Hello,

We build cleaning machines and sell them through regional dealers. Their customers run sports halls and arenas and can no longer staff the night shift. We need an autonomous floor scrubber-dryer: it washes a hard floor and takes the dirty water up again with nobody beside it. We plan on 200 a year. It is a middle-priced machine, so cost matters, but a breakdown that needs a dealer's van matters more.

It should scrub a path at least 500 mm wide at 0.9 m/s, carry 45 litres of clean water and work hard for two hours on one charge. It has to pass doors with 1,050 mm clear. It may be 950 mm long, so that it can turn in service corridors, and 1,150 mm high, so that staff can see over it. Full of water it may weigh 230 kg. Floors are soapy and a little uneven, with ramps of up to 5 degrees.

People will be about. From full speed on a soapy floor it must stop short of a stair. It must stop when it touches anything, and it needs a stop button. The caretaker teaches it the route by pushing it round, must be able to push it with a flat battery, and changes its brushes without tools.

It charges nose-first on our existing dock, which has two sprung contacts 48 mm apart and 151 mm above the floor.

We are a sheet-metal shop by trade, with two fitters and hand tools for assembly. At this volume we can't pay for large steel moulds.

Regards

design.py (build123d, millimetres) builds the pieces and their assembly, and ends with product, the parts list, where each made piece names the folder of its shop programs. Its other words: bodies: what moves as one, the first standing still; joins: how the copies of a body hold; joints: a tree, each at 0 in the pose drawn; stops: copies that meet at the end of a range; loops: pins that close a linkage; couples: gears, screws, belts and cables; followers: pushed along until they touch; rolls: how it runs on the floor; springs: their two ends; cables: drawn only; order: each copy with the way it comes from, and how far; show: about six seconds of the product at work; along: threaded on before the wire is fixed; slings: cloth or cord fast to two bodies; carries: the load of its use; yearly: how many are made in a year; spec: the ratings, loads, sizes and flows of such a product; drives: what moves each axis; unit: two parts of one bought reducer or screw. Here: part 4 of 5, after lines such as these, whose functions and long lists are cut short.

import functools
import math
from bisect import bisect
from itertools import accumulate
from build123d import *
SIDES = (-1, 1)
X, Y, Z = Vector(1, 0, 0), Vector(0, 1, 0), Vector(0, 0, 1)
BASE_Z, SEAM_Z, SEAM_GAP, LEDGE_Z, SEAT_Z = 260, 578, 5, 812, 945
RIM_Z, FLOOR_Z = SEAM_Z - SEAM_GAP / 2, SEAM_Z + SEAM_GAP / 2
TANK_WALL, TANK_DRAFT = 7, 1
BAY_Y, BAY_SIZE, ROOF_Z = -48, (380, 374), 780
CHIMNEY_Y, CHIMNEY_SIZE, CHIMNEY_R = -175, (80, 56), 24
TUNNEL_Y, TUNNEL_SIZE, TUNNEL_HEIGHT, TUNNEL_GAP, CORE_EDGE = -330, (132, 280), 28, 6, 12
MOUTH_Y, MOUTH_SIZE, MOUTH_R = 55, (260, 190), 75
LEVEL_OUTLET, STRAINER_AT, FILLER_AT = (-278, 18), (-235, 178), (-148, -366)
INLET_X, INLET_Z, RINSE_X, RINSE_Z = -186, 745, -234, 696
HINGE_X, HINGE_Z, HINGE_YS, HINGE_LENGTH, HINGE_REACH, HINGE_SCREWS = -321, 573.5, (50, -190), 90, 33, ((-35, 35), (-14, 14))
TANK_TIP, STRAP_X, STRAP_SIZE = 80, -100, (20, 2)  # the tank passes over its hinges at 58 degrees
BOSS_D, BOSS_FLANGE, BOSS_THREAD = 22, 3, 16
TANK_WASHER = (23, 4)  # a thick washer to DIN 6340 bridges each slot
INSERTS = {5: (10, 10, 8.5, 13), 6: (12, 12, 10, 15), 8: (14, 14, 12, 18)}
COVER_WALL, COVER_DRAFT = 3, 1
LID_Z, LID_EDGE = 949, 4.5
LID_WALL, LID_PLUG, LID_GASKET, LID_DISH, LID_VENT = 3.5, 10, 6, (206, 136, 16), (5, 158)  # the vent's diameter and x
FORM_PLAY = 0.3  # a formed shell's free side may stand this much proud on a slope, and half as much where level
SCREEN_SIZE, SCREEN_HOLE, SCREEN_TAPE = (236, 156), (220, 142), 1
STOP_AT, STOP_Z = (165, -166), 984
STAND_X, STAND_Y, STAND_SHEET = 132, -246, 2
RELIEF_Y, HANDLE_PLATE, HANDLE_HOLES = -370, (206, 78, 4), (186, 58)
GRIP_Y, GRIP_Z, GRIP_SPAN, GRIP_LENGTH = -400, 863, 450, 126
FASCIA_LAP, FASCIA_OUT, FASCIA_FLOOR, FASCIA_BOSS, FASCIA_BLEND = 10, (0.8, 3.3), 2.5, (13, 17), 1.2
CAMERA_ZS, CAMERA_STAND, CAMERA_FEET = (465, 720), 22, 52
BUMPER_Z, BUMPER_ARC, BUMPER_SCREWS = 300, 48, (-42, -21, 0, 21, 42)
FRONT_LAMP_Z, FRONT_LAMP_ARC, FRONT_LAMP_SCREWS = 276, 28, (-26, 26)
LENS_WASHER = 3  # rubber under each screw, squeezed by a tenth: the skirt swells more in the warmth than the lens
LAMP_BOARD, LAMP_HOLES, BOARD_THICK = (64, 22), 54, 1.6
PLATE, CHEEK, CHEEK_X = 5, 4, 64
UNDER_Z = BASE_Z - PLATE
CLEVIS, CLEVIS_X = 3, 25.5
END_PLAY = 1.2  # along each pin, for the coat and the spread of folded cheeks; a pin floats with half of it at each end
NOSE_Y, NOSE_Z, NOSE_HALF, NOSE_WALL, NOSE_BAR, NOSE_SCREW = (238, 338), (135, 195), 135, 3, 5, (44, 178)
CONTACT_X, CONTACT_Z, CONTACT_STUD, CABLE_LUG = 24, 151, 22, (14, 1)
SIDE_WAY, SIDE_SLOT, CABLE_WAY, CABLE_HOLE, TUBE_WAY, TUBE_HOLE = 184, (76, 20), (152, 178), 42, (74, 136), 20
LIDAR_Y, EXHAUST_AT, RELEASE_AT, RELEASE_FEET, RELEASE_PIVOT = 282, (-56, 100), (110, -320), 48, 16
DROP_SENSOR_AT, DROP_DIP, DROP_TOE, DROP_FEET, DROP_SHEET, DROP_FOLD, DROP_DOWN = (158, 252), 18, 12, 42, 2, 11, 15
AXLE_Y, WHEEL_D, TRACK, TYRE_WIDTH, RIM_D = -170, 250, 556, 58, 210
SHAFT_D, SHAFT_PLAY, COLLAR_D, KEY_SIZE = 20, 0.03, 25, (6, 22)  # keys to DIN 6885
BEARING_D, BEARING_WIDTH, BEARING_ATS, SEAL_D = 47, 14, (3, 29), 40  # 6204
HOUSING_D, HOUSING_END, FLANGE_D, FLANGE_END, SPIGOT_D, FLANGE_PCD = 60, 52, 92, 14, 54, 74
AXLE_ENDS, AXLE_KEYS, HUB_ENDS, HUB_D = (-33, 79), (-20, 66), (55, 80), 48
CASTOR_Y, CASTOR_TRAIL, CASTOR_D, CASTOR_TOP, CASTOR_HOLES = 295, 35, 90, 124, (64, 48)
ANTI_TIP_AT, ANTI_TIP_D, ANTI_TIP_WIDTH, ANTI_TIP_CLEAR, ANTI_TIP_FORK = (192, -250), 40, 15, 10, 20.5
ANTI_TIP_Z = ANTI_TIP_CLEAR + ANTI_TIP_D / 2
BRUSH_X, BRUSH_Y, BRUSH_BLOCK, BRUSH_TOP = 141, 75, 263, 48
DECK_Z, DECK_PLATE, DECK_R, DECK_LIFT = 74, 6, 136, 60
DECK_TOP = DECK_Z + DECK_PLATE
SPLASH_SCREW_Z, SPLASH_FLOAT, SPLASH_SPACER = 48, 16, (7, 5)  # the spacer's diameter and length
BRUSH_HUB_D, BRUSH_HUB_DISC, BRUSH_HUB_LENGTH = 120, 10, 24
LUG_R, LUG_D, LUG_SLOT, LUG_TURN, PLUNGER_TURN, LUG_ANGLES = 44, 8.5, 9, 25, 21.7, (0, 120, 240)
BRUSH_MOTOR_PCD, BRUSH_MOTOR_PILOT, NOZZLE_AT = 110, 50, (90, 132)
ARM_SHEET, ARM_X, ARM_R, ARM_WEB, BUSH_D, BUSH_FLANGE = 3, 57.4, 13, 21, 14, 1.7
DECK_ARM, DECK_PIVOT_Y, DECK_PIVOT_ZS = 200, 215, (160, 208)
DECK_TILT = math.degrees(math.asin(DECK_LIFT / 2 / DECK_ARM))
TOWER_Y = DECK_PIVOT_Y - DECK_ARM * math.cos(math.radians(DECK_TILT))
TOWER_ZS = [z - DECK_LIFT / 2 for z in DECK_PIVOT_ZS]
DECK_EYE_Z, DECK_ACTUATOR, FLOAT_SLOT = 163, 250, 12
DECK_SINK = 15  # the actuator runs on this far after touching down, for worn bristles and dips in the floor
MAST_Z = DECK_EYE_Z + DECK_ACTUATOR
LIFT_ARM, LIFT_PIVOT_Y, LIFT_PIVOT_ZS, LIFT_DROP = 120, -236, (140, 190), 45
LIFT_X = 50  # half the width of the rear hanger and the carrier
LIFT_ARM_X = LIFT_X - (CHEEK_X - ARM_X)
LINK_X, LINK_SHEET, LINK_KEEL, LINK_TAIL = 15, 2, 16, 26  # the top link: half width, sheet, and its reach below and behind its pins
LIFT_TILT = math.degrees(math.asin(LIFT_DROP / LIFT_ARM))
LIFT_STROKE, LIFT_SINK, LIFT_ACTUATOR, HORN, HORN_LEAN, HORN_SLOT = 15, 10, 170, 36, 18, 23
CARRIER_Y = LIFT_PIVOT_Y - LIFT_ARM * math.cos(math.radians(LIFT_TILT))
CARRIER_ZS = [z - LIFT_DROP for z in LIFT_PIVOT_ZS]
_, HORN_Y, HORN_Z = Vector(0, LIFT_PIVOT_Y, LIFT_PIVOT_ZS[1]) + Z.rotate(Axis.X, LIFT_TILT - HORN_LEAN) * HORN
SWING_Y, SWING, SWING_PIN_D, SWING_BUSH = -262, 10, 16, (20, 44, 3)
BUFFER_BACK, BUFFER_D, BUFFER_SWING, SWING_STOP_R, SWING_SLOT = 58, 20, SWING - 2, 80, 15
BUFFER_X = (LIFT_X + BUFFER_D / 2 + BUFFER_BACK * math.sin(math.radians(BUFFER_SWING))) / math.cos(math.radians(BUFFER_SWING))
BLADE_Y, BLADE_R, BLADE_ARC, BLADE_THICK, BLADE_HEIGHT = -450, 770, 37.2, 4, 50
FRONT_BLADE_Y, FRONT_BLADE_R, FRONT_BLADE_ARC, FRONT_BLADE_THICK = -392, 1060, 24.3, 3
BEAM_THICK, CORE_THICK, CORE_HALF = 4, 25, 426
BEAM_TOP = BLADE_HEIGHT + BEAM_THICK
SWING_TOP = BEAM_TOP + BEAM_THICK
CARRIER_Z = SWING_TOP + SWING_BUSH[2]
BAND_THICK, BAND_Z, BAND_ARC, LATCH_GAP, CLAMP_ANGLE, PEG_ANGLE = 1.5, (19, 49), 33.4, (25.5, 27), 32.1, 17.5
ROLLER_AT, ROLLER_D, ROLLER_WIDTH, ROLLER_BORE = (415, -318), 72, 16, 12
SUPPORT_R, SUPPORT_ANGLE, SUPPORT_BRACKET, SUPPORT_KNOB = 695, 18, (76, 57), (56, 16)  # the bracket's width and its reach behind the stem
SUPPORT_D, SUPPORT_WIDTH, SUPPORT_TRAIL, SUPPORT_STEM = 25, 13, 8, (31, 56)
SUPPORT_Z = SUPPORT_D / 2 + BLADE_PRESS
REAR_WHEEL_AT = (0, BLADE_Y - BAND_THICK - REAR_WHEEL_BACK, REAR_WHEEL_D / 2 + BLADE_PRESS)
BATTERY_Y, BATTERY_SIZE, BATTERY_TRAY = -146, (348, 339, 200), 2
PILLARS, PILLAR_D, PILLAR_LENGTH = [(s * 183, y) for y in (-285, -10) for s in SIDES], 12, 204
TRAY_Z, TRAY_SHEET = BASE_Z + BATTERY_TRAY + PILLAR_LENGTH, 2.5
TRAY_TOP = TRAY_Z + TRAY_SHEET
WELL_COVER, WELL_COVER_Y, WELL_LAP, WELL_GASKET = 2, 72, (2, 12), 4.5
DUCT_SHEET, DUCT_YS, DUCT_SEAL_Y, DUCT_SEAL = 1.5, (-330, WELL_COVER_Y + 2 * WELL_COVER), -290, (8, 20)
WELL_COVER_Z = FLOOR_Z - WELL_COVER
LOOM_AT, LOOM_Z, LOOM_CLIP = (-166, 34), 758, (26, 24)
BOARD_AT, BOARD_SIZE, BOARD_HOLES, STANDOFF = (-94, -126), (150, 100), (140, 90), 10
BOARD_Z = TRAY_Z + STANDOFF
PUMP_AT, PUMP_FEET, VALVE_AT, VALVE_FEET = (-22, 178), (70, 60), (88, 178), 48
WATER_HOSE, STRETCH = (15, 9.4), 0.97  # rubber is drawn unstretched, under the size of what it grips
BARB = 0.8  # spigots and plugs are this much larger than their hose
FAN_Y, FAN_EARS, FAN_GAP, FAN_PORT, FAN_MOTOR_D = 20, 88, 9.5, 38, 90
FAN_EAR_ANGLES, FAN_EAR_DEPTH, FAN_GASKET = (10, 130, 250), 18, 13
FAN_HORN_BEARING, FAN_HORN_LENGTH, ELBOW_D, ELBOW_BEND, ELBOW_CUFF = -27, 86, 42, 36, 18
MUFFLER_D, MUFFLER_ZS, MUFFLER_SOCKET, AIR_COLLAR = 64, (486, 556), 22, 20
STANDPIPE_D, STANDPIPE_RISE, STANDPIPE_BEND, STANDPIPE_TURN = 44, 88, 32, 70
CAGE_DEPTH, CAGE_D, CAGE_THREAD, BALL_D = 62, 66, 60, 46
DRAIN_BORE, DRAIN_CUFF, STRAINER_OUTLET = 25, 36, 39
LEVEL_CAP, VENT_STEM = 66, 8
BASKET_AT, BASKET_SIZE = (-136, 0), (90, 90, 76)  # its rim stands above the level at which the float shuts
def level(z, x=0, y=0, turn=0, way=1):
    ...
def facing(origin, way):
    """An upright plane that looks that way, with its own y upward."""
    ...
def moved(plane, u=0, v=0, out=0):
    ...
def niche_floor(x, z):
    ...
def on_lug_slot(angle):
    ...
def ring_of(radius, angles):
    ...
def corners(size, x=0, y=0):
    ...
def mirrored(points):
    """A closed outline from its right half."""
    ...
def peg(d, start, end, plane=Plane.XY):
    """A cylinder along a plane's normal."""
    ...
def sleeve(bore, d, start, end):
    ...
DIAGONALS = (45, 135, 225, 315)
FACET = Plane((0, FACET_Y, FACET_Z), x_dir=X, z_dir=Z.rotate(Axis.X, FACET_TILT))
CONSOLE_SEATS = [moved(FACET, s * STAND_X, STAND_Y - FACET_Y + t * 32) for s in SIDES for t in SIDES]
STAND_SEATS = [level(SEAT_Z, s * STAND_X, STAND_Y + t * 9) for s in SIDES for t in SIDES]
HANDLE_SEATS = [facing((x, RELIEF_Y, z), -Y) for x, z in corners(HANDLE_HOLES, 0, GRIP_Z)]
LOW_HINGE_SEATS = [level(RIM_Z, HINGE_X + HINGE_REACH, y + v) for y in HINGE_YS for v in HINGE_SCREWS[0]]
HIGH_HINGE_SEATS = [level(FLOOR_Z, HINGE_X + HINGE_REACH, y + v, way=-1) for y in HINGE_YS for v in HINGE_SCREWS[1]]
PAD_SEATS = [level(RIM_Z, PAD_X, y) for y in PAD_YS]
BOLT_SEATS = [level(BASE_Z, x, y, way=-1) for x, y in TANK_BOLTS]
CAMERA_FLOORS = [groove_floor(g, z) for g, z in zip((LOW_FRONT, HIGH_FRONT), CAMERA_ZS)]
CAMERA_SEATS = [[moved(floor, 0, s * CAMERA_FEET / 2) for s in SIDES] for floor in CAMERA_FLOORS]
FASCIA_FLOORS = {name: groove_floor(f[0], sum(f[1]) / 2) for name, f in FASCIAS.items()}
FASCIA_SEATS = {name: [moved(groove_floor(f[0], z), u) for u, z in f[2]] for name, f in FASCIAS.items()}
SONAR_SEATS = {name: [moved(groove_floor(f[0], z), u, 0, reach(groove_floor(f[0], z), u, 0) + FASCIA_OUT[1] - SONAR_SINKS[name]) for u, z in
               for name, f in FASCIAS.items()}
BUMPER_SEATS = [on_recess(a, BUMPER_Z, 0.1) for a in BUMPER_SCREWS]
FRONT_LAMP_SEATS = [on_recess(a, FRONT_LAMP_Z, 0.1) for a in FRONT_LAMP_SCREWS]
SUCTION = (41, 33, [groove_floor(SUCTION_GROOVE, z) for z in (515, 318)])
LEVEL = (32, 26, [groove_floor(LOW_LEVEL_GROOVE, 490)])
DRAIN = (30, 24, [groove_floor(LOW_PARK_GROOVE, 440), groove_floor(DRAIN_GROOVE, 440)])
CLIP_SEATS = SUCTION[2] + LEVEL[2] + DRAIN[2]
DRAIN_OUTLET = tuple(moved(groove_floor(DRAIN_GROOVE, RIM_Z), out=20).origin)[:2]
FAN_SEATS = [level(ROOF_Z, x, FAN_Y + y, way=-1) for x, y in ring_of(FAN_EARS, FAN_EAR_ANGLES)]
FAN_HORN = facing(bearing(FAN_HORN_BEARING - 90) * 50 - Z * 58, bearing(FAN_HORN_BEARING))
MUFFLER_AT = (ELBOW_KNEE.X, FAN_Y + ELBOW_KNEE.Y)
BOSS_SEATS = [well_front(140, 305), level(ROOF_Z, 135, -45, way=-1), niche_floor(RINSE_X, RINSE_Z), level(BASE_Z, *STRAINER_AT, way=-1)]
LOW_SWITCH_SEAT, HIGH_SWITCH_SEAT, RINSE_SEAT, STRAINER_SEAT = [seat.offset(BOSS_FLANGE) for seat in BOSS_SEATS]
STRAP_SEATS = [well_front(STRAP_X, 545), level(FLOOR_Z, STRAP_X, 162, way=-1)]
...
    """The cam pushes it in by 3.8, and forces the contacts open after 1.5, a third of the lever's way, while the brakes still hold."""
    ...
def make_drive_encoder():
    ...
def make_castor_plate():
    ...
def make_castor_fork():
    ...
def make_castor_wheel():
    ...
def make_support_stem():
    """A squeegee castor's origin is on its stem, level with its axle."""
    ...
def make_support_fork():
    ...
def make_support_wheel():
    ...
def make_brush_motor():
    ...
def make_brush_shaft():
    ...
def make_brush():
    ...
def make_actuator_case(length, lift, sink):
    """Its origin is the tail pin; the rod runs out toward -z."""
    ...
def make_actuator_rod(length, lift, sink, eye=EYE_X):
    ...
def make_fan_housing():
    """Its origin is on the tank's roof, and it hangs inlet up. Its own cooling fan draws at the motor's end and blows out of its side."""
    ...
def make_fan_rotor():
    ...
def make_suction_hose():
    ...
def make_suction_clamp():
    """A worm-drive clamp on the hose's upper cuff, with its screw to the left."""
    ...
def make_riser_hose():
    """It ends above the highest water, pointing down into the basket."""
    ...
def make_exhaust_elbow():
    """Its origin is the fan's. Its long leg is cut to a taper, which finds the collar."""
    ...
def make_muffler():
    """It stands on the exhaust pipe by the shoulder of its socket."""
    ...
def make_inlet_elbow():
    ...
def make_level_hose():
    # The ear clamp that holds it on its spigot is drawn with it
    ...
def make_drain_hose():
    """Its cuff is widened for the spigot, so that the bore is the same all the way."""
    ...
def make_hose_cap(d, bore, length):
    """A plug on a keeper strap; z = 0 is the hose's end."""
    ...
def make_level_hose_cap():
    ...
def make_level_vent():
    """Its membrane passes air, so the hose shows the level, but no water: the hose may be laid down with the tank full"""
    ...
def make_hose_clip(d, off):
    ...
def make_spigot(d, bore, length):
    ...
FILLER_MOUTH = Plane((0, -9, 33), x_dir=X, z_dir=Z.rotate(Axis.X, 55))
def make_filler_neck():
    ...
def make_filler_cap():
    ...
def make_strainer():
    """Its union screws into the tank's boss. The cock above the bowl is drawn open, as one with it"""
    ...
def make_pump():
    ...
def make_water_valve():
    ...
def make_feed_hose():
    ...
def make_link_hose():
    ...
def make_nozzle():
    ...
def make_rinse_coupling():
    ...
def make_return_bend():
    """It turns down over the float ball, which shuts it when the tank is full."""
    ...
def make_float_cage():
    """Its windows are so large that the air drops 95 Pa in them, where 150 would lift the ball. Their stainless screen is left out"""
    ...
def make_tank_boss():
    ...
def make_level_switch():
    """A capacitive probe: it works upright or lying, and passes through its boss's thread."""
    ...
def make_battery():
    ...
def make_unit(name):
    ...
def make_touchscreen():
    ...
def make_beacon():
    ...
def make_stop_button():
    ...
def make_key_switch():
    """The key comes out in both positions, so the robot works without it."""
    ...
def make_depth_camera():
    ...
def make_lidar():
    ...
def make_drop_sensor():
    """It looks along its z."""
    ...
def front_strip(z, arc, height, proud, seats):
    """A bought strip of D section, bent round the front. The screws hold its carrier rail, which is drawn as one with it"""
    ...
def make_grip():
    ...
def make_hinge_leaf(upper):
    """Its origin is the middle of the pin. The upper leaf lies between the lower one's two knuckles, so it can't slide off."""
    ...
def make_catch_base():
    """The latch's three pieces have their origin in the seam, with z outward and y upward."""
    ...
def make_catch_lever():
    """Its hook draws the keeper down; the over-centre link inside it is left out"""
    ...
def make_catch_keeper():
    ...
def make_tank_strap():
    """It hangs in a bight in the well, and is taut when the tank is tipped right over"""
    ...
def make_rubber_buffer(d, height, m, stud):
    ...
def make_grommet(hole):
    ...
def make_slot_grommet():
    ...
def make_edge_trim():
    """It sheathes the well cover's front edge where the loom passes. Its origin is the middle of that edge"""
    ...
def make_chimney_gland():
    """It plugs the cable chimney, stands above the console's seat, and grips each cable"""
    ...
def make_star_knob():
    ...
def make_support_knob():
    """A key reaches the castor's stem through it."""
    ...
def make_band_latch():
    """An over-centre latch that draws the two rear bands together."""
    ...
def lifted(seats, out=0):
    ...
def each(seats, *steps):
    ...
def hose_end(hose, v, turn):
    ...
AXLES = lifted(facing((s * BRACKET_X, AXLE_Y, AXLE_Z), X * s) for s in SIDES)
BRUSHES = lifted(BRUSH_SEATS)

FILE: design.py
DECK_ARMS = [Pos(0, DECK_PIVOT_Y, z) * Rot(X=DECK_TILT) for z in DECK_PIVOT_ZS]
LIFT_ARMS = [Pos(0, LIFT_PIVOT_Y, z) * Rot(X=LIFT_TILT) for z in LIFT_PIVOT_ZS]
PIVOTS = [(y, z) for y, zs in ((DECK_PIVOT_Y, DECK_PIVOT_ZS), (TOWER_Y, TOWER_ZS), (LIFT_PIVOT_Y, LIFT_PIVOT_ZS), (CARRIER_Y, CARRIER_ZS)) for z in zs]
EYES = [(BRUSH_Y, MAST_Z), (BRUSH_Y, DECK_EYE_Z), (HORN_Y + LIFT_ACTUATOR, HORN_Z), (HORN_Y, HORN_Z)]
DECK_JACK, LIFT_JACK = Pos(0, *EYES[0]), Pos(0, *EYES[2]) * Rot(X=-90)
SUPPORT_AXLES = [facing((seat.origin.X, seat.origin.Y - SUPPORT_TRAIL, SUPPORT_Z), X) for seat in SUPPORT_SEATS]
ANTI_TIP_AXLES = [facing((s * ANTI_TIP_AT[0], ANTI_TIP_AT[1], ANTI_TIP_Z), X * s) for s in SIDES]
ROLLER_AXLES = [*ANTI_TIP_AXLES, facing(REAR_WHEEL_AT, X)]
# A kind of pin has half the width that it spans, and its places; the clips are numbered on through all of them.
PINS = {"Arm pin": (CHEEK_X, PIVOTS[:4]), "Lift pin": (LIFT_X, PIVOTS[4:]), "Actuator pin": (CLEVIS_X, EYES[:3]), "Horn pin": (LINK_X, EYES[3:])}
RELEASE = Pos(*RELEASE_AT, UNDER_Z)
NOSE_FRONT = facing((0, NOSE_Y[1], 0), Y)
CASTOR, FAN = Pos(0, CASTOR_Y, CASTOR_TOP), Pos(0, FAN_Y, ROOF_Z)
RETURN_BEND = level(ROOF_Z + TANK_WALL + STANDPIPE_RISE, 0, FAN_Y, STANDPIPE_TURN).location
CAGE = RETURN_BEND * Pos(2 * STANDPIPE_BEND, 0, -12)
AT = {
    "Rear hanger": [Pos(s * (LIFT_X - CHEEK / 2), 0) for s in SIDES],
    "Skirt washer": lifted(SKIRT_SEATS, 0.1),
    "Lens washer": lifted(LENS_SEATS),
    "Lens screw": lifted(LENS_SEATS),
    "Bearing": each(AXLES, *[Pos(0, 0, z) for z in BEARING_ATS]),
    "Key": each(AXLES, *[Pos(0, 0, z) for z in AXLE_KEYS]) + each(BRUSHES, Pos(0, 0, BRUSH_TOP + BRUSH_HUB_LENGTH / 2)),
    "Housing screw": each(AXLES, *[Pos(x, y, FLANGE_END) for x, y in ring_of(FLANGE_PCD / 2, DIAGONALS)]),
    "End washer": each(AXLES, Pos(0, 0, HUB_ENDS[1])) + each(BRUSHES, Pos(0, 0, BRUSH_TOP) * Rot(X=180)) + [Pos(0, SWING_Y, BEAM_TOP + SWING_PIN_LENGTH)],
    "Castor screw": lifted([level(CASTOR_TOP, x, y, way=-1) for x, y in corners(CASTOR_HOLES, 0, CASTOR_Y)], 4),
    "Castor nut": [Pos(x, y, CASTOR_TOP + CHEEK) for x, y in corners(CASTOR_HOLES, 0, CASTOR_Y)],
    "Arm bush": lifted(facing((s * x, y, z), X * s) for x, pivots in ((ARM_X, PIVOTS[:4]), (LIFT_ARM_X, PIVOTS[4::2])) for y, z in pivots for s in SIDES),
    "Link bush": lifted(facing((s * LINK_X, y, z), X * s) for y, z in PIVOTS[5::2] for s in SIDES),
    **{pin: lifted(facing((half + END_PLAY / 2, y, z), X) for y, z in places) for pin, (half, places) in PINS.items()},
    "Pin clip": lifted(Plane((-half - END_PLAY / 2 - 1.03, y, z), x_dir=Z * way, z_dir=X) for half, pins in PINS.values()
                       for y, z in pins for way in [-1 if y in (BRUSH_Y, TOWER_Y) else 1]),
    "Brush motor screw": each(BRUSHES, *[Pos(x, y, DECK_TOP + 8) for x, y in ring_of(BRUSH_MOTOR_PCD / 2, DIAGONALS)]),
    "Nozzle": [Pos(x, y, DECK_TOP) for x, y in reversed(mirrored([NOZZLE_AT]))],
    "Shroud screw": [Pos(x, y, DECK_TOP + COVER_WALL) for x, y in SHROUD_SCREWS],
    "Splash screw": lifted(SPLASH_SEATS, FORM_PLAY + 0.1),
    "Splash spacer": each(lifted(SPLASH_SEATS, -COVER_WALL - 0.1), Rot(X=180)),
    "Brush plunger": [hub * on_lug_slot(a - s * PLUNGER_TURN).location for hub, s in zip(lifted(BRUSH_SEATS, BRUSH_TOP), SIDES) for a in LUG_ANGLES],
    "Swing bush": lifted([level(CARRIER_Z, 0, SWING_Y, way=-1), level(CARRIER_Z + CHEEK, 0, SWING_Y)]),
    "Swing buffer": [Pos(s * BUFFER_X, SWING_Y - BUFFER_BACK, SWING_TOP) for s in SIDES],
    "Swing stop": [Pos(0, SWING_Y - SWING_STOP_R, SWING_TOP)],
    "Core insert": [Pos(x, y, BLADE_HEIGHT) for x, y in KNOBS],
    "Star knob": [Pos(x, y, z) for (x, y), z in zip(KNOBS, (SWING_TOP, SWING_TOP, BEAM_TOP, BEAM_TOP))],
    "Blade peg": lifted(PEG_SEATS, -12),
    "Band clamp": lifted(CLAMP_SEATS, BLADE_THICK + BAND_THICK),
    "Clamp screw": lifted(CLAMP_SEATS, BLADE_THICK + BAND_THICK + 5),
    "Band screw": lifted(FRONT_BAND_SEATS, FRONT_BLADE_THICK + BAND_THICK),
    "Tip roller": [Pos(s * ROLLER_AT[0], ROLLER_AT[1], BEAM_TOP + 4) for s in SIDES],
    "Support bracket": lifted(SUPPORT_SEATS),
    "Support stem": [Pos(seat.origin.X, seat.origin.Y, SUPPORT_Z) for seat in SUPPORT_SEATS],
    "Support knob": lifted(SUPPORT_SEATS, BEAM_THICK),
    "Anti-tip fork": [Pos(axle.origin) for axle in ANTI_TIP_AXLES],
    "Anti-tip pin": lifted(ROLLER_AXLES, (ANTI_TIP_FORK + END_PLAY) / 2),
    "Anti-tip clip": each(lifted(ROLLER_AXLES, -(ANTI_TIP_FORK + END_PLAY) / 2 - 0.73), Rot(Z=90)),
    "Pillar": [Pos(x, y, BASE_Z + BATTERY_TRAY) for x, y in PILLARS],
    "Pillar screw": lifted(level(UNDER_Z, x, y, way=-1) for x, y in PILLARS),
    "Tray screw": [Pos(x, y, TRAY_TOP) for x, y in PILLARS[:2]],
    "Cover post": [Pos(x, y, TRAY_TOP) for x, y in PILLARS[2:]],
    "Cover screw": [Pos(x, y, FLOOR_Z) for x, y in PILLARS[2:]],
    "Unit screw": lifted(UNIT_SCREWS, 3),
    "Unit nut": each(lifted(UNIT_SCREWS, -TRAY_SHEET), Rot(X=180)),
    "Loom nut": each(lifted(LOOM_SEATS[:1], -TRAY_SHEET), Rot(X=180)),
    "Loom clip": [seat.location * Rot(Z=turn) for seat, turn in zip(LOOM_SEATS, (0, 90))],
    "Loom screw": lifted(LOOM_SEATS, 4),
    "Water hose band": lifted([facing(STRAINER_SEAT.offset(STRAINER_OUTLET).origin + X * 30, X), facing((PUMP_AT[0] - 77, PUMP_AT[1], BASE_Z + 32), X),
                               level(BASE_Z + 63, PUMP_AT[0] - 45, PUMP_AT[1]), level(BASE_Z + 63, *VALVE_AT)]),
    "Standoff": [Pos(BOARD_AT[0] + x, BOARD_AT[1] + y, TRAY_Z) for x, y in BOARD_POSTS],
    "Board screw": [Pos(BOARD_AT[0] + x, BOARD_AT[1] + y, BOARD_Z + BOARD_THICK) for x, y in BOARD_POSTS],
    "Pump screw": [Pos(x, y, BASE_Z + 3) for x, y in WATER_FEET],
    "Sensor washer": lifted([level(UNDER_Z, x, y, way=-1) for x, y in SENSOR_FEET], 3),
    "Mount screw": lifted([level(UNDER_Z, x, y, way=-1) for x, y in MOUNT_FEET], DROP_SHEET),
    "Drop sensor": each(lifted(DROP_BRACKETS), DROP_FACE.location),
    "Catch screw": lifted(CATCH_SEATS, 2),
    "Small insert": lifted(CLEAN_INSERTS[5] + RECOVERY_INSERTS[5]),
    "Middle insert": lifted(RECOVERY_INSERTS[6]),
    "Large insert": lifted(CLEAN_INSERTS[8]),
    "Tank washer": lifted(BOLT_SEATS, PLATE),
    "Tank pad": lifted(PAD_SEATS),
    "Hinge": [Pos(HINGE_X, y, HINGE_Z) for y in HINGE_YS],
    "Hinge pin": lifted(facing((HINGE_X, y - math.copysign(HINGE_LENGTH / 2, y), HINGE_Z), Y * math.copysign(1, y)) for y in HINGE_YS),

    "Hinge screw": lifted(LOW_HINGE_SEATS + HIGH_HINGE_SEATS, 2),
    "Strap screw": lifted(STRAP_SEATS, STRAP_SIZE[1]),
    "Tank boss": lifted(BOSS_SEATS),
    "Bracket screw": lifted(CAMERA_SEATS[0] + CAMERA_SEATS[1], 1.5),
    "Camera screw": each(lifted(CAMERA_FLOORS, CAMERA_STAND - 1.5), *[Pos(s * 22.5, 0) * Rot(X=180) for s in SIDES]),
    "Fascia screw": lifted([seat for seats in FASCIA_SEATS.values() for seat in seats], FASCIA_FLOOR),
    "Ultrasonic sensor": lifted(seat for seats in SONAR_SEATS.values() for seat in seats),
    "Strip screw": lifted(BUMPER_SEATS + FRONT_LAMP_SEATS, 4),
    "Suction clip": lifted(SUCTION[2]),
    "Level clip": lifted(LEVEL[2]),
    "Drain clip": lifted(DRAIN[2]),
    "Clip screw": lifted(CLIP_SEATS, 4),
    "Charging contact": lifted(moved(NOSE_FRONT, s * CONTACT_X, CONTACT_Z) for s in SIDES),
    "Nose screw": lifted(moved(NOSE_FRONT, s * NOSE_SCREW[0], NOSE_SCREW[1]) for s in SIDES),
    "Lamp board": lifted(LAMP_SEATS),
    "Lamp screw": each(lifted(LAMP_SEATS), *[Pos(s * LAMP_HOLES / 2, 0) * Rot(X=180) for s in SIDES]),
    "Fan screw": lifted(FAN_SEATS, FAN_EAR_DEPTH),
    "Level switch": lifted([LOW_SWITCH_SEAT, HIGH_SWITCH_SEAT]),
    "Niche screw": lifted(NICHE_SEATS, COVER_WALL),
    "Handle washer": lifted(HANDLE_SEATS, HANDLE_PLATE[2]),
    "Grip": lifted(facing((s * (GRIP_SPAN / 2 - GRIP_LENGTH), GRIP_Y, GRIP_Z), X * s) for s in SIDES),
    "Stand screw": lifted(STAND_SEATS, STAND_SHEET),
    "Console screw": lifted(CONSOLE_SEATS, FORM_PLAY)}
AT["Skirt screw"] = each(AT["Skirt washer"], Pos(0, 0, 1.2))
AT["Handle screw"] = each(AT["Handle washer"], Pos(0, 0, 1.6))
AT["Sensor screw"] = each(AT["Sensor washer"], Pos(0, 0, 0.8))
AT["Lock washer"] = each(AT["End washer"], Pos(0, 0, 4))
AT["End screw"] = each(AT["Lock washer"], Pos(0, 0, 0.8))
AT["Buffer nut"] = each(AT["Swing buffer"], Pos(0, 0, -BEAM_THICK) * Rot(X=180))
AT["Swing stop nut"] = each(AT["Swing stop"], Pos(0, 0, -BEAM_THICK) * Rot(X=180))
AT["Splash washer"] = each(AT["Splash spacer"], Pos(0, 0, SPLASH_SPACER[1]))
AT["Splash nut"] = each(AT["Splash washer"], Pos(0, 0, 1))
AT["Tank screw"] = each(AT["Tank washer"], Pos(0, 0, TANK_WASHER[1]))
AT["Lamp insert"] = each(AT["Lamp screw"], Pos(0, 0, -BOARD_THICK))
AT["Roller washer"] = each(AT["Tip roller"], Pos(0, 0, ROLLER_WIDTH + 0.3))
AT["Roller screw"] = each(AT["Roller washer"], Pos(0, 0, 1.6))
AT["Drop screw"] = each(AT["Drop sensor"], *[Pos(s * DROP_FEET / 2, 0, 3) for s in SIDES])
AT["Drop nut"] = each(AT["Drop screw"], Pos(0, 0, -3 - DROP_SHEET) * Rot(X=180))
AT["Contact washer"] = each(AT["Charging contact"], Pos(0, 0, -NOSE_WALL) * Rot(X=180))
AT["Contact nut"] = each(AT["Contact washer"], Pos(0, 0, 1.6))
AT["Cable lug"] = [nut * Pos(0, 0, LOCK_NUTS[6][1]) * Rot(Z=90 + 90 * s) for nut, s in zip(AT["Contact nut"], SIDES)]
AT["Lug nut"] = each(AT["Cable lug"], Pos(0, 0, CABLE_LUG[1]))

if __name__ == "__main__":
    def copies(places, piece):
        return [place * piece for place in places]

    assembly = Compound(children=[
        Pos(0, 0, UNDER_Z) * make_chassis_plate(),  # Chassis plate-1
        *copies(AXLES, make_wheel_bracket()),  # Wheel bracket
        Pos() * make_front_hanger(),  # Front hanger-1
        facing((0, NOSE_Y[1] - NOSE_WALL - NOSE_BAR, NOSE_SCREW[1]), Y).location * make_nose_bar(),  # Nose bar-1
        *copies(AT["Rear hanger"], make_rear_hanger()),  # Rear hanger
        Pos(0, BRUSH_Y, BASE_Z) * make_mast(),  # Mast-1
        Pos() * make_exhaust_pipe(),  # Exhaust pipe-1
        level(UNDER_Z, 0, EYES[2][0], way=-1).location * make_tail_clevis(),  # Tail clevis-1
        *copies([Pos(x, y, UNDER_Z) for x, y in mirrored([CABLE_WAY])], make_grommet(CABLE_HOLE)),  # Cable grommet
        *copies([Pos(x, y, UNDER_Z) for x, y in mirrored([TUBE_WAY])], make_grommet(TUBE_HOLE)),  # Tube grommet
        *copies([Pos(s * SIDE_WAY, AXLE_Y, UNDER_Z) for s in SIDES], make_slot_grommet()),  # Slot grommet

        *copies(AXLES, make_drive_gearbox()),  # Drive gearbox
        *copies(AXLES, make_drive_output()),  # Drive output
        *copies(AXLES, make_drive_stator()),  # Drive stator
        *copies(AXLES, make_drive_rotor()),  # Drive rotor
        *copies(AXLES, make_drive_brake()),  # Drive brake
        *copies(AXLES, make_drive_encoder()),  # Drive encoder
        *copies(AXLES, make_axle()),  # Axle
        *copies(AT["Bearing"], sleeve(SHAFT_D, 28.6, 0, BEARING_WIDTH)),  # Bearing inner ring
        *copies(AT["Bearing"], sleeve(28.7, BEARING_D, 0, BEARING_WIDTH)),  # Bearing outer ring
        *copies(AXLES, make_bearing_housing()),  # Bearing housing
        *copies(AXLES, make_seal_sleeve()),  # Seal sleeve
        *copies(each(AXLES, Pos(0, 0, HOUSING_END - 7.5)), sleeve(COLLAR_D, SEAL_D, 0, 7)),  # Shaft seal
        *copies(AT["Housing screw"], screw(8, 25, cap=True)),  # Housing screw
        *copies(AT["Key"], make_key()),  # Key
        *copies(AXLES, make_wheel()),  # Wheel
        *copies(AXLES, make_tyre()),  # Tyre
        *copies(AT["End washer"], make_end_washer()),  # End washer
        *copies(AT["Lock washer"], sleeve(8.4, 13, 0, 0.8)),  # Lock washer
        *copies(AT["End screw"], screw(8, 16)),  # End screw
        CASTOR * make_castor_plate(),  # Castor plate-1
        CASTOR * make_castor_fork(),  # Castor fork-1
        facing((0, CASTOR_Y - CASTOR_TRAIL, CASTOR_D / 2), X).location * make_castor_wheel(),  # Castor wheel-1
        *copies(AT["Castor screw"], screw(8, 20)),  # Castor screw
        *copies(AT["Castor nut"], make_lock_nut(8)),  # Castor nut
        *copies(AT["Anti-tip fork"], make_anti_tip_fork()),  # Anti-tip fork
        *copies(lifted(ANTI_TIP_AXLES), make_anti_tip_roller()),  # Anti-tip roller
        *copies(AT["Anti-tip pin"], make_anti_tip_pin()),  # Anti-tip pin
        *copies(AT["Anti-tip clip"], make_clip(5, 11, 0.7)),  # Anti-tip clip
        RELEASE * make_release_base(),  # Release base-1
        RELEASE * make_release_lever(),  # Release lever-1
        RELEASE * make_release_switch(),  # Release switch-1
        RELEASE * make_release_plunger(),  # Release plunger-1

        Pos(0, 0, DECK_Z) * make_deck_plate(),  # Deck plate-1
        Pos() * make_deck_tower(),  # Deck tower-1
        *copies(lifted(facing((s * (CLEVIS_X - CLEVIS), BRUSH_Y, DECK_TOP + CHEEK), X * s) for s in SIDES), make_deck_lug()),  # Deck lug
        Pos() * make_deck_shroud(),  # Deck shroud-1
        *copies(AT["Shroud screw"], screw(5, 8)),  # Shroud screw
        *copies(BRUSHES, make_splash_skirt()),  # Splash skirt
        *copies(AT["Splash screw"], screw(4, 16)),  # Splash screw
        *copies(AT["Splash spacer"], sleeve(4.2, SPLASH_SPACER[0], 0, SPLASH_SPACER[1])),  # Splash spacer
        *copies(AT["Splash washer"], sleeve(4.3, 15, 0, 1)),  # Splash washer
        *copies(AT["Splash nut"], make_lock_nut(4)),  # Splash nut
        *copies(lifted(BRUSH_SEATS, DECK_TOP), make_brush_motor()),  # Brush motor
        *copies(lifted(BRUSH_SEATS, DECK_TOP), make_brush_shaft()),  # Brush shaft
        *copies(AT["Brush motor screw"], screw(6, 14, cap=True)),  # Brush motor screw
        *copies(lifted(BRUSH_SEATS, BRUSH_TOP), make_brush_hub()),  # Brush hub
        *copies([at * Rot(Z=-s * LUG_TURN) for at, s in zip(BRUSHES, SIDES)], make_brush()),  # Brush
        *copies(AT["Brush plunger"], make_ball_plunger()),  # Brush plunger
        *copies(AT["Nozzle"], make_nozzle()),  # Nozzle
        *copies(DECK_ARMS, make_deck_arm()),  # Deck arm
        DECK_JACK * make_actuator_case(DECK_ACTUATOR, DECK_LIFT, DECK_SINK),  # Deck actuator-1
        DECK_JACK * make_actuator_rod(DECK_ACTUATOR, DECK_LIFT, DECK_SINK),  # Deck actuator rod-1
        *copies(AT["Arm bush"], make_arm_bush()),  # Arm bush
        *copies(AT["Arm pin"], make_arm_pin()),  # Arm pin
        *copies(AT["Actuator pin"], make_actuator_pin()),  # Actuator pin
        *copies(AT["Pin clip"], make_clip(8, 16, 1)),  # Pin clip

        LIFT_ARMS[0] * make_squeegee_arm(),  # Squeegee arm-1
        LIFT_ARMS[1] * make_top_link(),  # Top link-1
        *copies(AT["Link bush"], make_link_bush()),  # Link bush
        *copies(AT["Lift pin"], make_lift_pin()),  # Lift pin
        AT["Horn pin"][0] * make_horn_pin(),  # Horn pin-1
        LIFT_JACK * make_actuator_case(LIFT_ACTUATOR, LIFT_STROKE, LIFT_SINK),  # Squeegee actuator-1
        LIFT_JACK * make_actuator_rod(LIFT_ACTUATOR, LIFT_STROKE, LIFT_SINK, LINK_X - LINK_SHEET - 0.8),  # Squeegee actuator rod-1
        Pos() * make_carrier(),  # Carrier-1
        *copies(AT["Swing bush"], make_swing_bush()),  # Swing bush
        Pos(0, SWING_Y, BEAM_TOP) * make_swing_pin(),  # Swing pin-1
        Pos() * make_swing_plate(),  # Swing plate-1
        *copies(AT["Swing buffer"], make_rubber_buffer(BUFFER_D, 20, 6, 12)),  # Swing buffer
        *copies(AT["Buffer nut"], make_lock_nut(6)),  # Buffer nut
        *copies(AT["Swing stop"], screw(8, 16, cap=True)),  # Swing stop
        *copies(AT["Swing stop nut"], make_lock_nut(8)),  # Swing stop nut
        *copies(lifted(SPRING_SEATS), make_centring_spring()),  # Centring spring
        Pos(0, 0, BLADE_HEIGHT) * make_squeegee_beam(),  # Squeegee beam-1
        STUB.location * make_suction_stub(),  # Suction stub-1
        Pos() * make_blade_core(),  # Blade core-1
        *copies(AT["Core insert"], sleeve(8, 9, -12, 0)),  # Core insert
        *copies(AT["Star knob"], make_star_knob()),  # Star knob
        *copies(AT["Blade peg"], peg(5, 0, 20)),  # Blade peg
        Pos() * make_rear_blade(),  # Rear blade-1
        Pos() * make_long_band(),  # Long band-1
        Pos() * make_short_band(),  # Short band-1
        Pos() * make_band_latch(),  # Band latch-1
        *copies(AT["Band clamp"], make_band_clamp()),  # Band clamp
        *copies(AT["Clamp screw"], tapping_screw(4.2, 22)),  # Clamp screw
        Pos() * make_front_blade(),  # Front blade-1
        Pos() * make_front_band(),  # Front band-1
        *copies(AT["Band screw"], tapping_screw(4.2, 16)),  # Band screw
        *copies(AT["Tip roller"], make_tip_roller()),  # Tip roller
        *copies(AT["Tip roller"], make_roller_post()),  # Roller post
        *copies(AT["Roller washer"], sleeve(6.4, 18, 0, 1.6)),  # Roller washer
        *copies(AT["Roller screw"], screw(6, 12)),  # Roller screw
        *copies(AT["Support bracket"], make_support_bracket()),  # Support bracket
        *copies(AT["Support stem"], make_support_stem()),  # Support stem
        *copies(AT["Support stem"], make_support_fork()),  # Support fork
        *copies(lifted(SUPPORT_AXLES), make_support_wheel()),  # Support wheel
        *copies(AT["Support knob"], make_support_knob()),  # Support knob
        Pos(REAR_WHEEL_AT) * make_rear_wheel_fork(),  # Rear wheel fork-1
        ROLLER_AXLES[2].location * make_rear_wheel(),  # Rear wheel-1

        Pos(0, 0, BASE_Z) * make_battery_tray(),  # Battery tray-1
        Pos(0, BATTERY_Y, BASE_Z + BATTERY_TRAY) * make_battery(),  # Battery-1
        *copies(AT["Pillar"], make_pillar()),  # Pillar
        *copies(AT["Pillar screw"], screw(6, 16)),  # Pillar screw
        Pos(0, 0, TRAY_Z) * make_electronics_tray(),  # Electronics tray-1
        *copies([Pos(0, y, TRAY_Z) for y in (-286, -98)], make_battery_pad()),  # Battery pad
        *copies(AT["Tray screw"], screw(6, 12)),  # Tray screw
        *copies(AT["Cover post"], make_cover_post()),  # Cover post
        Pos(0, 0, WELL_COVER_Z) * make_well_cover(),  # Well cover-1
        Pos(0, 0, WELL_COVER_Z) * make_well_gasket(),  # Well gasket-1
        Pos(0, WELL_COVER_Y, FLOOR_Z - WELL_COVER / 2) * make_edge_trim(),  # Edge trim-1
        Pos(0, 0, FLOOR_Z) * make_cooling_duct(),  # Cooling duct-1
        facing((0, DUCT_SEAL_Y, FLOOR_Z), Y).location * make_duct_seal(),  # Duct seal-1
        Pos(0, FAN_Y, FLOOR_Z + TUNNEL_HEIGHT - TUNNEL_GAP) * make_motor_collar(),  # Motor collar-1
        *copies(AT["Cover screw"], screw(6, 12)),  # Cover screw
        UNIT_SEATS["Computer"].location * make_unit("Computer"),  # Computer-1
        UNIT_SEATS["Wheel driver"].location * make_unit("Wheel driver"),  # Wheel driver-1
        UNIT_SEATS["Brush and fan driver"].location * make_unit("Brush and fan driver"),  # Brush and fan driver-1
        UNIT_SEATS["Inertial unit"].location * make_unit("Inertial unit"),  # Inertial unit-1
        UNIT_SEATS["Converter"].location * make_unit("Converter"),  # Converter-1
        UNIT_SEATS["Safety relay"].location * make_unit("Safety relay"),  # Safety relay-1
        UNIT_SEATS["Contactor"].location * make_unit("Contactor"),  # Contactor-1
        UNIT_SEATS["Bus bar"].location * make_unit("Bus bar"),  # Bus bar-1
        UNIT_SEATS["Main fuse"].location * make_unit("Main fuse"),  # Main fuse-1
        UNIT_SEATS["Branch fuse"].location * make_unit("Branch fuse"),  # Branch fuse-1
        UNIT_SEATS["Charge diode"].location * make_unit("Charge diode"),  # Charge diode-1
        *copies(AT["Unit screw"], screw(4, 8)),  # Unit screw
        *copies(AT["Unit nut"], make_clinch_nut(4)),  # Unit nut
        *copies(AT["Loom nut"], make_clinch_nut(5)),  # Loom nut
        *copies(AT["Loom clip"], make_hose_clip(*LOOM_CLIP)),  # Loom clip
        *copies(AT["Loom screw"], screw(5, 10)),  # Loom screw
        *copies(AT["Standoff"], sleeve(3, 4.2, 0, STANDOFF)),  # Standoff
        Pos(*BOARD_AT, BOARD_Z) * make_control_board(),  # Control board-1
        *copies(AT["Board screw"], screw(3, 6)),  # Board screw
        Pos(*PUMP_AT, BASE_Z) * make_pump(),  # Pump-1
        Pos(*VALVE_AT, BASE_Z) * make_water_valve(),  # Water valve-1
        *copies(AT["Pump screw"], screw(4, 8)),  # Pump screw
        Pos(STRAINER_SEAT.origin) * make_strainer(),  # Strainer-1
        Pos() * make_feed_hose(),  # Feed hose-1
        Pos() * make_link_hose(),  # Link hose-1
        *copies(AT["Water hose band"], sleeve(WATER_HOSE[0], WATER_HOSE[0] + 1.4, 0, 7)),  # Water hose band
        Pos(0, LIDAR_Y, UNDER_Z) * make_lidar(),  # Lidar-1
        *copies(lifted(DROP_BRACKETS), make_drop_bracket()),  # Drop bracket
        *copies(AT["Drop sensor"], make_drop_sensor()),  # Drop sensor
        *copies(AT["Drop screw"], screw(4, 8)),  # Drop screw
        *copies(AT["Drop nut"], make_clinch_nut(4)),  # Drop nut
        *copies(AT["Mount screw"], screw(4, 6)),  # Mount screw
        *copies(AT["Sensor washer"], sleeve(4.3, 9, 0, 0.8)),  # Sensor washer
        *copies(AT["Sensor screw"], screw(4, 8)),  # Sensor screw

        Pos() * make_clean_tank(),  # Clean tank-1
        Pos() * make_recovery_tank(),  # Recovery tank-1
        *copies(AT["Small insert"], make_tank_insert(5)),  # Small insert
        *copies(AT["Middle insert"], make_tank_insert(6)),  # Middle insert
        *copies(AT["Large insert"], make_tank_insert(8)),  # Large insert
        *copies(AT["Tank washer"], sleeve(8.4, TANK_WASHER[0], 0, TANK_WASHER[1])),  # Tank washer
        *copies(AT["Tank screw"], screw(8, 20)),  # Tank screw
        *copies(AT["Tank pad"], make_rubber_buffer(25, SEAM_GAP, 5, 7)),  # Tank pad
        *copies(AT["Hinge"], make_hinge_leaf(upper=False)),  # Lower hinge leaf
        *copies(AT["Hinge"], make_hinge_leaf(upper=True)),  # Upper hinge leaf
        *copies(AT["Hinge pin"], peg(6, 0, HINGE_LENGTH)),  # Hinge pin
        *copies(AT["Hinge screw"], screw(5, 8)),  # Hinge screw
        Pos() * make_tank_strap(),  # Tank strap-1
        *copies(AT["Strap screw"], screw(5, 10)),  # Strap screw
        CATCH.location * make_catch_base(),  # Catch base-1
        CATCH.location * make_catch_lever(),  # Catch lever-1
        CATCH.location * make_catch_keeper(),  # Catch keeper-1
        *copies(AT["Catch screw"], screw(5, 10)),  # Catch screw
        Pos(0, CHIMNEY_Y, SEAT_Z) * make_chimney_gland(),  # Chimney gland-1
        *copies(AT["Tank boss"], make_tank_boss()),  # Tank boss
        Pos(*FILLER_AT, RIM_Z) * make_filler_neck(),  # Filler neck-1
        Pos(*FILLER_AT, RIM_Z) * FILLER_MOUTH.location * make_filler_cap(),  # Filler cap-1
        *copies(AT["Level switch"], make_level_switch()),  # Level switch
        level(BASE_Z, *LEVEL_OUTLET, way=-1).location * make_spigot(25 + BARB, 20, 34),  # Level spigot-1
        level(FLOOR_Z, *DRAIN_OUTLET, way=-1).location * make_spigot(DRAIN[0] + BARB, DRAIN_BORE, 36),  # Drain spigot-1
        niche_floor(INLET_X, INLET_Z).location * make_inlet_elbow(),  # Inlet elbow-1
        RINSE_SEAT.location * make_rinse_coupling(),  # Rinse coupling-1
        Pos() * make_suction_hose(),  # Suction hose-1
        SUCTION_CLAMP * make_suction_clamp(),  # Suction hose band-1
        Pos() * make_riser_hose(),  # Riser hose-1
        niche_floor(INLET_X, INLET_Z).location * sleeve(38, 40, -20, -12),  # Riser hose band-1
        Pos() * make_level_hose(),  # Level hose-1
        Pos() * make_drain_hose(),  # Drain hose-1
        Pos(*DRAIN_OUTLET, FLOOR_Z - 28) * sleeve(DRAIN_CUFF, DRAIN_CUFF + 1.6, 0, 10),  # Drain hose band-1
        hose_end(LEVEL, 120, -90) * make_level_hose_cap(),  # Level hose cap-1
        hose_end(LEVEL, 120 + LEVEL_CAP, 0) * make_level_vent(),  # Level vent-1
        hose_end(DRAIN, 250, -50) * make_hose_cap(DRAIN[0], DRAIN_BORE, 84),  # Drain hose cap-1
        *copies(AT["Suction clip"], make_hose_clip(*SUCTION[:2])),  # Suction clip
        *copies(AT["Level clip"], make_hose_clip(*LEVEL[:2])),  # Level clip
        *copies(AT["Drain clip"], make_hose_clip(*DRAIN[:2])),  # Drain clip
        *copies(AT["Clip screw"], screw(5, 10)),  # Clip screw
        FAN * make_fan_housing(),  # Fan housing-1
        FAN * make_fan_rotor(),  # Fan rotor-1
        FAN * make_fan_gasket(),  # Fan gasket-1
        FAN * make_exhaust_elbow(),  # Exhaust elbow-1
        FAN * FAN_HORN.offset(FAN_HORN_LENGTH).location * sleeve(ELBOW_D, ELBOW_D + 1.6, -13, -5),  # Exhaust elbow band-1
        Pos(*MUFFLER_AT) * make_muffler(),  # Muffler-1
        Pos(*MUFFLER_AT, MUFFLER_ZS[1]) * make_exhaust_collar(),  # Exhaust collar-1
        *copies(AT["Fan screw"], screw(6, 25, cap=True)),  # Fan screw
        Pos(0, FAN_Y, ROOF_Z + TANK_WALL) * make_standpipe(),  # Standpipe-1
        Pos(0, FAN_Y, ROOF_Z + TANK_WALL) * make_standpipe_flange(),  # Standpipe flange-1
        RETURN_BEND * make_return_bend(),  # Return bend-1
        CAGE * make_float_cage(),  # Float cage-1
        CAGE * Pos(0, 0, BALL_D / 2 - CAGE_DEPTH) * Solid.make_sphere(BALL_D / 2),  # Float ball-1

        Pos(*BASKET_AT, ROOF_Z + TANK_WALL) * make_debris_basket(),  # Debris basket-1

        Pos() * make_lid(),  # Lid-1
        Pos(0, MOUTH_Y, LID_Z - LID_GASKET) * make_lid_gasket(),  # Lid gasket-1
        Pos() * make_console(),  # Console-1
        *copies([Pos(s * STAND_X, STAND_Y, SEAT_Z) for s in SIDES], make_console_bracket()),  # Console bracket
        *copies(AT["Stand screw"], screw(5, 8)),  # Stand screw
        *copies(AT["Console screw"], tapping_screw(4.2, 9.5)),  # Console screw
        FACET.location * make_screen_tape(),  # Screen tape-1
        FACET.offset(SCREEN_TAPE).location * make_touchscreen(),  # Touchscreen-1
        BEACON_SEAT.location * make_beacon(),  # Beacon-1
        Pos(*STOP_AT, STOP_Z + FORM_PLAY / 2) * make_stop_button(),  # Stop button-1
        Pos(*STOP_AT, STOP_Z - COVER_WALL) * sleeve(22, 29, -6, 0),  # Stop button nut-1
        Pos() * make_handle_plate(),  # Handle plate-1
        Pos() * make_column(),  # Column-1
        facing((0, GRIP_Y, GRIP_Z), X).location * make_handlebar(),  # Handlebar-1
        *copies(AT["Handle washer"], sleeve(6.4, 12, 0, 1.6)),  # Handle washer
        *copies(AT["Handle screw"], screw(6, 16)),  # Handle screw
        *copies(AT["Grip"], make_grip()),  # Grip
        NICHE_WALL.location * make_niche_cover(),  # Niche cover-1
        KEY_SEAT.offset(COVER_WALL).location * make_key_switch(),  # Key switch-1
        KEY_SEAT.location * sleeve(22, 29, -6, 0),  # Key switch nut-1
        *copies(AT["Niche screw"], screw(5, 10)),  # Niche screw

        FASCIA_FLOORS["Lower fascia"].location * make_lower_fascia(),  # Lower fascia-1
        FASCIA_FLOORS["Upper fascia"].location * make_upper_fascia(),  # Upper fascia-1
        FASCIA_FLOORS["Left fascia"].location * make_left_fascia(),  # Left fascia-1
        FASCIA_FLOORS["Right fascia"].location * make_right_fascia(),  # Right fascia-1
        *copies(AT["Fascia screw"], screw(5, 10)),  # Fascia screw
        *copies(AT["Ultrasonic sensor"], peg(19.8, -22, 0) - sleeve(14, 16, -1, 0)),  # Ultrasonic sensor
        *copies(lifted(CAMERA_FLOORS), make_camera_bracket()),  # Camera bracket
        *copies(lifted(CAMERA_FLOORS, CAMERA_STAND), make_depth_camera()),  # Depth camera
        *copies(AT["Camera screw"], screw(3, 6)),  # Camera screw
        *copies(AT["Bracket screw"], screw(5, 8)),  # Bracket screw
        Pos() * front_strip(BUMPER_Z, BUMPER_ARC, 24, 40, BUMPER_SEATS),  # Bumper-1
        Pos() * front_strip(FRONT_LAMP_Z, FRONT_LAMP_ARC, 18, 9, FRONT_LAMP_SEATS),  # Front lamp-1
        *copies(AT["Strip screw"], screw(5, 10)),  # Strip screw
        Pos() * make_nose(),  # Nose-1
        *copies(AT["Charging contact"], make_charging_contact()),  # Charging contact
        *copies(AT["Contact washer"], sleeve(6.4, 12, 0, 1.6)),  # Contact washer
        *copies(AT["Contact nut"], make_nut(6)),  # Contact nut
        *copies(AT["Cable lug"], make_cable_lug()),  # Cable lug
        *copies(AT["Lug nut"], make_lock_nut(6)),  # Lug nut
        *copies(AT["Nose screw"], screw(5, 8)),  # Nose screw
        Pos() * make_skirt(),  # Skirt-1
        *copies(AT["Skirt washer"], sleeve(5.3, 15, 0, 1.2)),  # Skirt washer
        *copies(AT["Skirt screw"], screw(5, 10)),  # Skirt screw
        Pos() * make_tail_lens(),  # Tail lens-1
        *copies(AT["Lens washer"], sleeve(3, 7, -LENS_WASHER, 0)),  # Lens washer
        *copies(AT["Lens screw"], tapping_screw(2.9, 13)),  # Lens screw
        *copies(AT["Lamp insert"], sleeve(3, 4, -4, 0)),  # Lamp insert
        *copies(AT["Lamp board"], make_lamp_board()),  # Lamp board
        *copies(AT["Lamp screw"], screw(3, 5)),  # Lamp screw
    ])


# ---------------------------------------------------------------- pieces

ORANGE, COVER, BLACK, RUBBER = "#f2480a plastic", "#23262b plastic", "#17181a plastic", "black rubber"
POWDER, STAINLESS, ZINC = "#1c1d20 paint", "stainless steel", "zinc steel"
MADE = {
    ("HDPE", ORANGE): ("Clean tank", "Recovery tank"),
    ("HDPE", BLACK): ("Blade core", "Standpipe"),
    ("HDPE", COVER): ("Skirt", "Lid"),
    ("ABS", COVER): ("Console", "Deck shroud", "Lower fascia", "Upper fascia", "Left fascia", "Right fascia", "Nose", "Niche cover"),
    ("PC", "#ff1838 plastic"): ("Tail lens",),
    ("mild steel S235", POWDER): ("Chassis plate", "Wheel bracket", "Front hanger", "Nose bar", "Rear hanger", "Mast", "Tail clevis",
                                  "Deck plate", "Deck tower", "Deck lug", "Deck arm", "Squeegee arm", "Anti-tip fork"),
    ("mild steel S235", "#0f1c30 paint"): ("Column", "Handle plate", "Handlebar"),
    ("galvanised steel DX51D", ZINC): ("Battery tray", "Electronics tray", "Camera bracket", "Console bracket", "Drop bracket"),
    ("aluminium 5052-H32", POWDER): ("Well cover", "Cooling duct"),
    ("steel C45", "blackened steel"): ("Axle",),
    ("stainless steel 304", POWDER): ("Squeegee beam", "Suction stub", "Roller post", "Support bracket", "Swing plate", "Swing pin", "Exhaust pipe"),
    ("stainless steel 304", STAINLESS): ("Long band", "Short band", "Front band", "Rear wheel fork", "Carrier", "Top link", "Debris basket", "Centring spring"),
    ("stainless steel 303", STAINLESS): ("Seal sleeve", "End washer", "Arm pin", "Anti-tip pin"),
    ("stainless steel 303", "blackened steel"): ("Lift pin",),
    ("aluminium 6061-T6", "aluminium"): ("Bearing housing", "Pillar", "Brush hub"),
    ("aluminium A356", POWDER): ("Wheel",),
    ("brass C360", "brass"): ("Charging contact", "Actuator pin", "Horn pin"),
    ("acetal (POM)", BLACK): ("Arm bush", "Link bush", "Swing bush", "Tip roller", "Anti-tip roller", "Rear wheel", "Band clamp"),
    ("rubber NR", RUBBER): ("Tyre",),
    ("rubber NR", "#8e1c22 plastic"): ("Rear blade", "Front blade"),
    ("rubber EPDM", "#a9a79e plastic"): ("Splash skirt",),
    ("foam", BLACK): ("Lid gasket", "Fan gasket", "Battery pad", "Screen tape", "Well gasket", "Duct seal", "Motor collar", "Exhaust collar"),
    ("FR4", "green plastic"): ("Control board", "Lamp board")}
# A machine screw that has no lock nut or lock washer comes with a nylon locking patch.
STANDARD = {
    "ISO7380 M3x5": ("Lamp screw",),
    "ISO7380 M3x6": ("Board screw", "Camera screw"),
    "ISO7380 M4x6": ("Mount screw",),
    "ISO7380 M4x8": ("Unit screw", "Sensor screw", "Pump screw", "Drop screw"),
    "ISO7380 M4x16": ("Splash screw",),
    "ISO7380 M5x8": ("Shroud screw", "Hinge screw", "Bracket screw", "Nose screw", "Stand screw"),
    "ISO7380 M5x10": ("Clip screw", "Fascia screw", "Strip screw", "Skirt screw", "Strap screw", "Loom screw", "Catch screw"),
    "ISO7380 M6x12": ("Tray screw", "Roller screw", "Cover screw"),
    "ISO7380 M6x16": ("Pillar screw", "Handle screw"),
    "ISO7380 M8x16": ("End screw",),
    "ISO7380 M8x20": ("Castor screw", "Tank screw"),
    "ISO4762 M6x14": ("Brush motor screw",),
    "ISO4762 M6x25": ("Fan screw",),
    "ISO4762 M8x16": ("Swing stop",),
    "ISO4762 M8x25": ("Housing screw",),
    "TAPPING 2.9x13": ("Lens screw",),
    "TAPPING 4.2x9.5": ("Console screw",),
    "TAPPING 4.2x16": ("Band screw",),
    "TAPPING 4.2x22": ("Clamp screw",),
    "ISO7089 M4": ("Sensor washer",),
    "ISO7089 M6": ("Contact washer", "Handle washer"),
    "ISO10511 M4": ("Splash nut",),
    "ISO7040 M6": ("Lug nut", "Buffer nut"),
    "ISO7040 M8": ("Castor nut", "Swing stop nut"),
    "CLINCH M4": ("Unit nut", "Drop nut"),
    "CLINCH M5": ("Loom nut",),
    "DIN6799 8": ("Pin clip",),
    "DIN6799 5": ("Anti-tip clip",),
    "INSERT M3x4": ("Lamp insert",),
    "INSERT M8x12": ("Core insert",),
    "STANDOFF M3x10": ("Standoff",),
    "BEARING 6204": ("Bearing inner ring", "Bearing outer ring")}


def bought(what, grams, finish=BLACK, material=None, threads=(), **more):
    return {"bought": what, "grams": grams, "finish": finish, **({"material": material} if material else {}),
            **({"threads": list(threads)} if threads else {}), **more}


def thread(d, start, end, x=0, y=0, male=False):
    return {"male": male, "d": d, "pitch": PITCHES.get(d, 1.5), "from": [x, y, start], "to": [x, y, end]}


GEARMOTOR = "brushless planetary gearbox motor 24 V 250 W, 26:1, with encoder and spring brake with hand release"
BRUSH_DRIVE, CASTOR_UNIT = "geared DC motor 24 V 250 W, 15:1, 200 rpm", "swivel castor 90 mm, 150 kg"
STROKES = {"Deck": [-DECK_SINK, DECK_LIFT], "Squeegee": [-LIFT_SINK, LIFT_STROKE]}
DECK_UNIT, LIFT_UNIT = [f"linear actuator 24 V 40 W 750 N, stroke {high - low:g}, self-locking, with limit switches" for low, high in STROKES.values()]
FAN_UNIT = "two-stage bypass vacuum motor 24 V 400 W"
SUPPORT_UNIT = "stainless swivel castor 25 mm with stem M8x25, 20 kg"
RELEASE_UNIT, CATCH_UNIT = "over-centre brake release lever with detent, for two Bowden cables", "over-centre draw latch with detent, 1 kN"
SWITCH_UNIT = "sprung plunger limit switch 24 V, two NC contacts with positive opening, IP67"
BOUGHT = {
    "Drive gearbox": bought(GEARMOTOR, 1900, POWDER, threads=[thread(8, 0, -15, x, y) for x, y in ring_of(FLANGE_PCD / 2, DIAGONALS)]),
    "Drive output": bought(GEARMOTOR, 380, "steel"),
    "Drive stator": bought(GEARMOTOR, 1800, POWDER),
    "Drive rotor": bought(GEARMOTOR, 700, "steel"),
    "Drive brake": bought(GEARMOTOR, 600, POWDER),
    "Drive encoder": bought(GEARMOTOR, 90),
    "Key": bought("parallel key DIN 6885 A 6x6x22", 5, "steel", "steel C45"),
    "Lock washer": bought("ribbed lock washer M8", 0.5, STAINLESS, "stainless spring steel 301"),
    "Shaft seal": bought("radial shaft seal 25x40x7", 9, RUBBER, "rubber NBR"),
    "Castor plate": bought(CASTOR_UNIT, 280, POWDER),
    "Castor fork": bought(CASTOR_UNIT, 340, POWDER),
    "Castor wheel": bought(CASTOR_UNIT, 230, "#55565a plastic"),
    "Brush motor": bought(BRUSH_DRIVE, 4800, POWDER),
    "Brush shaft": bought(BRUSH_DRIVE, 620, "steel", threads=[thread(8, BRUSH_TOP + 0.5 - DECK_TOP, BRUSH_TOP + 18.5 - DECK_TOP)]),
    "Brush": bought("disc scrubbing brush 11 inch with three lugs", 850, "#c9c7bd plastic", "PP"),
    "Brush plunger": bought("spring ball plunger M5x12, 15 N, with locking patch", 1, STAINLESS, "stainless steel 303", [thread(5, 12, 0, male=True)]),
    "Nozzle": bought("push-in fitting M10 for 8 mm tube", 3, material="PP", threads=[thread(10, 0, -8, male=True)]),
    "Deck actuator": bought(DECK_UNIT, 900, "aluminium"),
    "Deck actuator rod": bought(DECK_UNIT, 260, STAINLESS),
    "Squeegee actuator": bought(LIFT_UNIT, 780, "aluminium"),
    "Squeegee actuator rod": bought(LIFT_UNIT, 180, STAINLESS),
    "Swing buffer": bought("rubber buffer 20x20 with stud M6x12", 14, RUBBER, "rubber NR", [thread(6, 0, -12, male=True)]),
    "Support stem": bought(SUPPORT_UNIT, 18, STAINLESS, threads=[thread(8, *SUPPORT_STEM, male=True)]),
    "Support fork": bought(SUPPORT_UNIT, 18, STAINLESS),
    "Support wheel": bought(SUPPORT_UNIT, 10),
    "Release base": bought(RELEASE_UNIT, 60),
    "Release lever": bought(RELEASE_UNIT, 40, "#b3201c plastic"),
    "Release switch": bought(SWITCH_UNIT, 35),
    "Release plunger": bought(SWITCH_UNIT, 4, STAINLESS),
    "Catch base": bought(CATCH_UNIT, 18, STAINLESS, "stainless steel 304"),
    "Catch lever": bought(CATCH_UNIT, 38, STAINLESS, "stainless steel 304"),
    "Catch keeper": bought("keeper plate for a draw latch", 17, STAINLESS, "stainless steel 304"),
    "Chimney gland": bought("oval split cable entry grommet 80x56, IP65", 55, RUBBER, "rubber EPDM"),
    "Cover post": bought("hexagon spacer M6x110, male and female", 70, ZINC, "free-cutting steel 11SMnPb30",
                         [thread(6, 0, -12, male=True), thread(6, WELL_COVER_Z - TRAY_TOP, WELL_COVER_Z - TRAY_TOP - 14)]),
    "Contact nut": {"bought": "ISO4032 M6", "finish": "brass", "material": "brass C360"},
    "Cable lug": bought("angled ring lug M6 for 6 mm2", 4, "tin", "copper"),
    "Star knob": bought("star knob with stainless stud M8x18", 30, threads=[thread(8, 0, -18, male=True)]),
    "Support knob": bought("flat knurled knob 56 mm with through bush M8", 42, threads=[thread(8, 0, SUPPORT_KNOB[1])]),
    "Blade peg": bought("grooved pin ISO 8740 5x20", 3, STAINLESS, "stainless steel 303"),
    "Band latch": bought("weld-on over-centre latch", 60, STAINLESS, "stainless steel 304"),
    "Roller washer": bought("wide washer ISO 7093 M6", 3, STAINLESS, "stainless steel 304"),
    "Lens washer": bought("rubber washer 3x7x3", 0.1, RUBBER, "rubber EPDM"),
    "Skirt washer": bought("wide washer ISO 7093 M5", 1.5, STAINLESS, "stainless steel 304"),
    "Splash spacer": bought("spacer sleeve 4.2x7x5", 1, STAINLESS, "stainless steel 303"),
    "Splash washer": bought("wide washer 4.3x15x1", 1, STAINLESS, "stainless steel 304"),
    "Tank washer": bought("thick washer for slots 8.4x23x4", 11, STAINLESS, "stainless steel 304"),
    "Battery": bought("LiFePO4 battery 25.6 V 100 Ah, 100 A and 200 A peak, with protection circuit, thermistor and charging port", 22000, "#2d4a73 paint"),
    "Computer": bought("fanless computer 12 V 30 W with radio", 1200, "aluminium"),
    "Wheel driver": bought("two-axis brushless servo driver 24 V 2 x 30 A, CAN, with brake outputs, 5 V sensor supply and three quick-stop inputs", 650, "#3a3d42 paint"),
    "Brush and fan driver": bought("three-channel motor driver 24 V 3 x 30 A, CAN", 550, "#3a3d42 paint"),
    "Inertial unit": bought("inertial sensor 5 V 0.3 W, USB", 25, "#c8641e paint"),
    "Converter": bought("DC-DC converter 24 V to 12 V 8 A with remote on, and a switched and fused 24 V outlet", 230, "aluminium"),
    "Safety relay": bought("safety relay 24 V 2 W, two channels, with contacts for 8 A", 160, "#e3c21a plastic"),
    "Contactor": bought("contactor 24 V 150 A", 350),
    "Bus bar": bought("covered two-pole distribution block 48 V 160 A", 260, "#b3201c plastic"),
    "Main fuse": bought("fuse 125 A 32 V in its holder", 70),
    "Branch fuse": bought("fuse 15 A 32 V in its holder", 25),
    "Charge diode": bought("ideal diode module 32 V 40 A with 30 A fuse", 60, "aluminium"),
    "Loom clip": bought("cable clip 26 mm with tie", 8, material="PA6"),
    "Pump": bought("diaphragm pump 24 V 15 W, 2 l/min", 480),
    "Water valve": bought("solenoid valve 24 V 5 W with two outlets", 140),
    "Strainer": bought("bowl strainer, 50 mesh, with shut-off cock and sealed union M16", 90, material="PP", threads=[thread(BOSS_THREAD, 0, BOSS_THREAD, male=True)]),
    "Feed hose": bought("water hose 3/8 inch", 20, RUBBER, "rubber EPDM"),
    "Link hose": bought("water hose 3/8 inch, 260 long", 30, RUBBER, "rubber EPDM"),
    "Water hose band": bought("ear clamp 15 mm", 2, STAINLESS, "stainless steel 304"),
    "Cable grommet": bought(f"rubber grommet for a {CABLE_HOLE} mm hole", 5, RUBBER, "rubber EPDM"),
    "Tube grommet": bought(f"rubber grommet for a {TUBE_HOLE} mm hole", 2, RUBBER, "rubber EPDM"),
    "Slot grommet": bought("oval rubber grommet 76x20", 6, RUBBER, "rubber EPDM"),
    "Lidar": bought("lidar sensor 12 V 4 W, 270 degrees", 150),
    "Drop sensor": bought("time-of-flight drop sensor 5 V 0.2 W, range 2 m, open collector, on only while it sees the floor", 15),
    **{name: bought(f"self-tapping stainless screw-in insert M{m} for plastics", grams, STAINLESS, "stainless steel 303",
                    [thread(m, 0, -INSERTS[m][1]), {**thread(INSERTS[m][0], 0, -INSERTS[m][1], male=True), "pitch": -2}])
       for name, m, grams in (("Small insert", 5, 4), ("Middle insert", 6, 7), ("Large insert", 8, 10))},
    "Tank pad": bought("rubber buffer 25x5 with stud M5", 7, RUBBER, "rubber NR", [thread(5, 0, -7, male=True)]),
    "Lower hinge leaf": bought("flush hinge 90 mm, outer leaf", 60, STAINLESS, "stainless steel 304"),
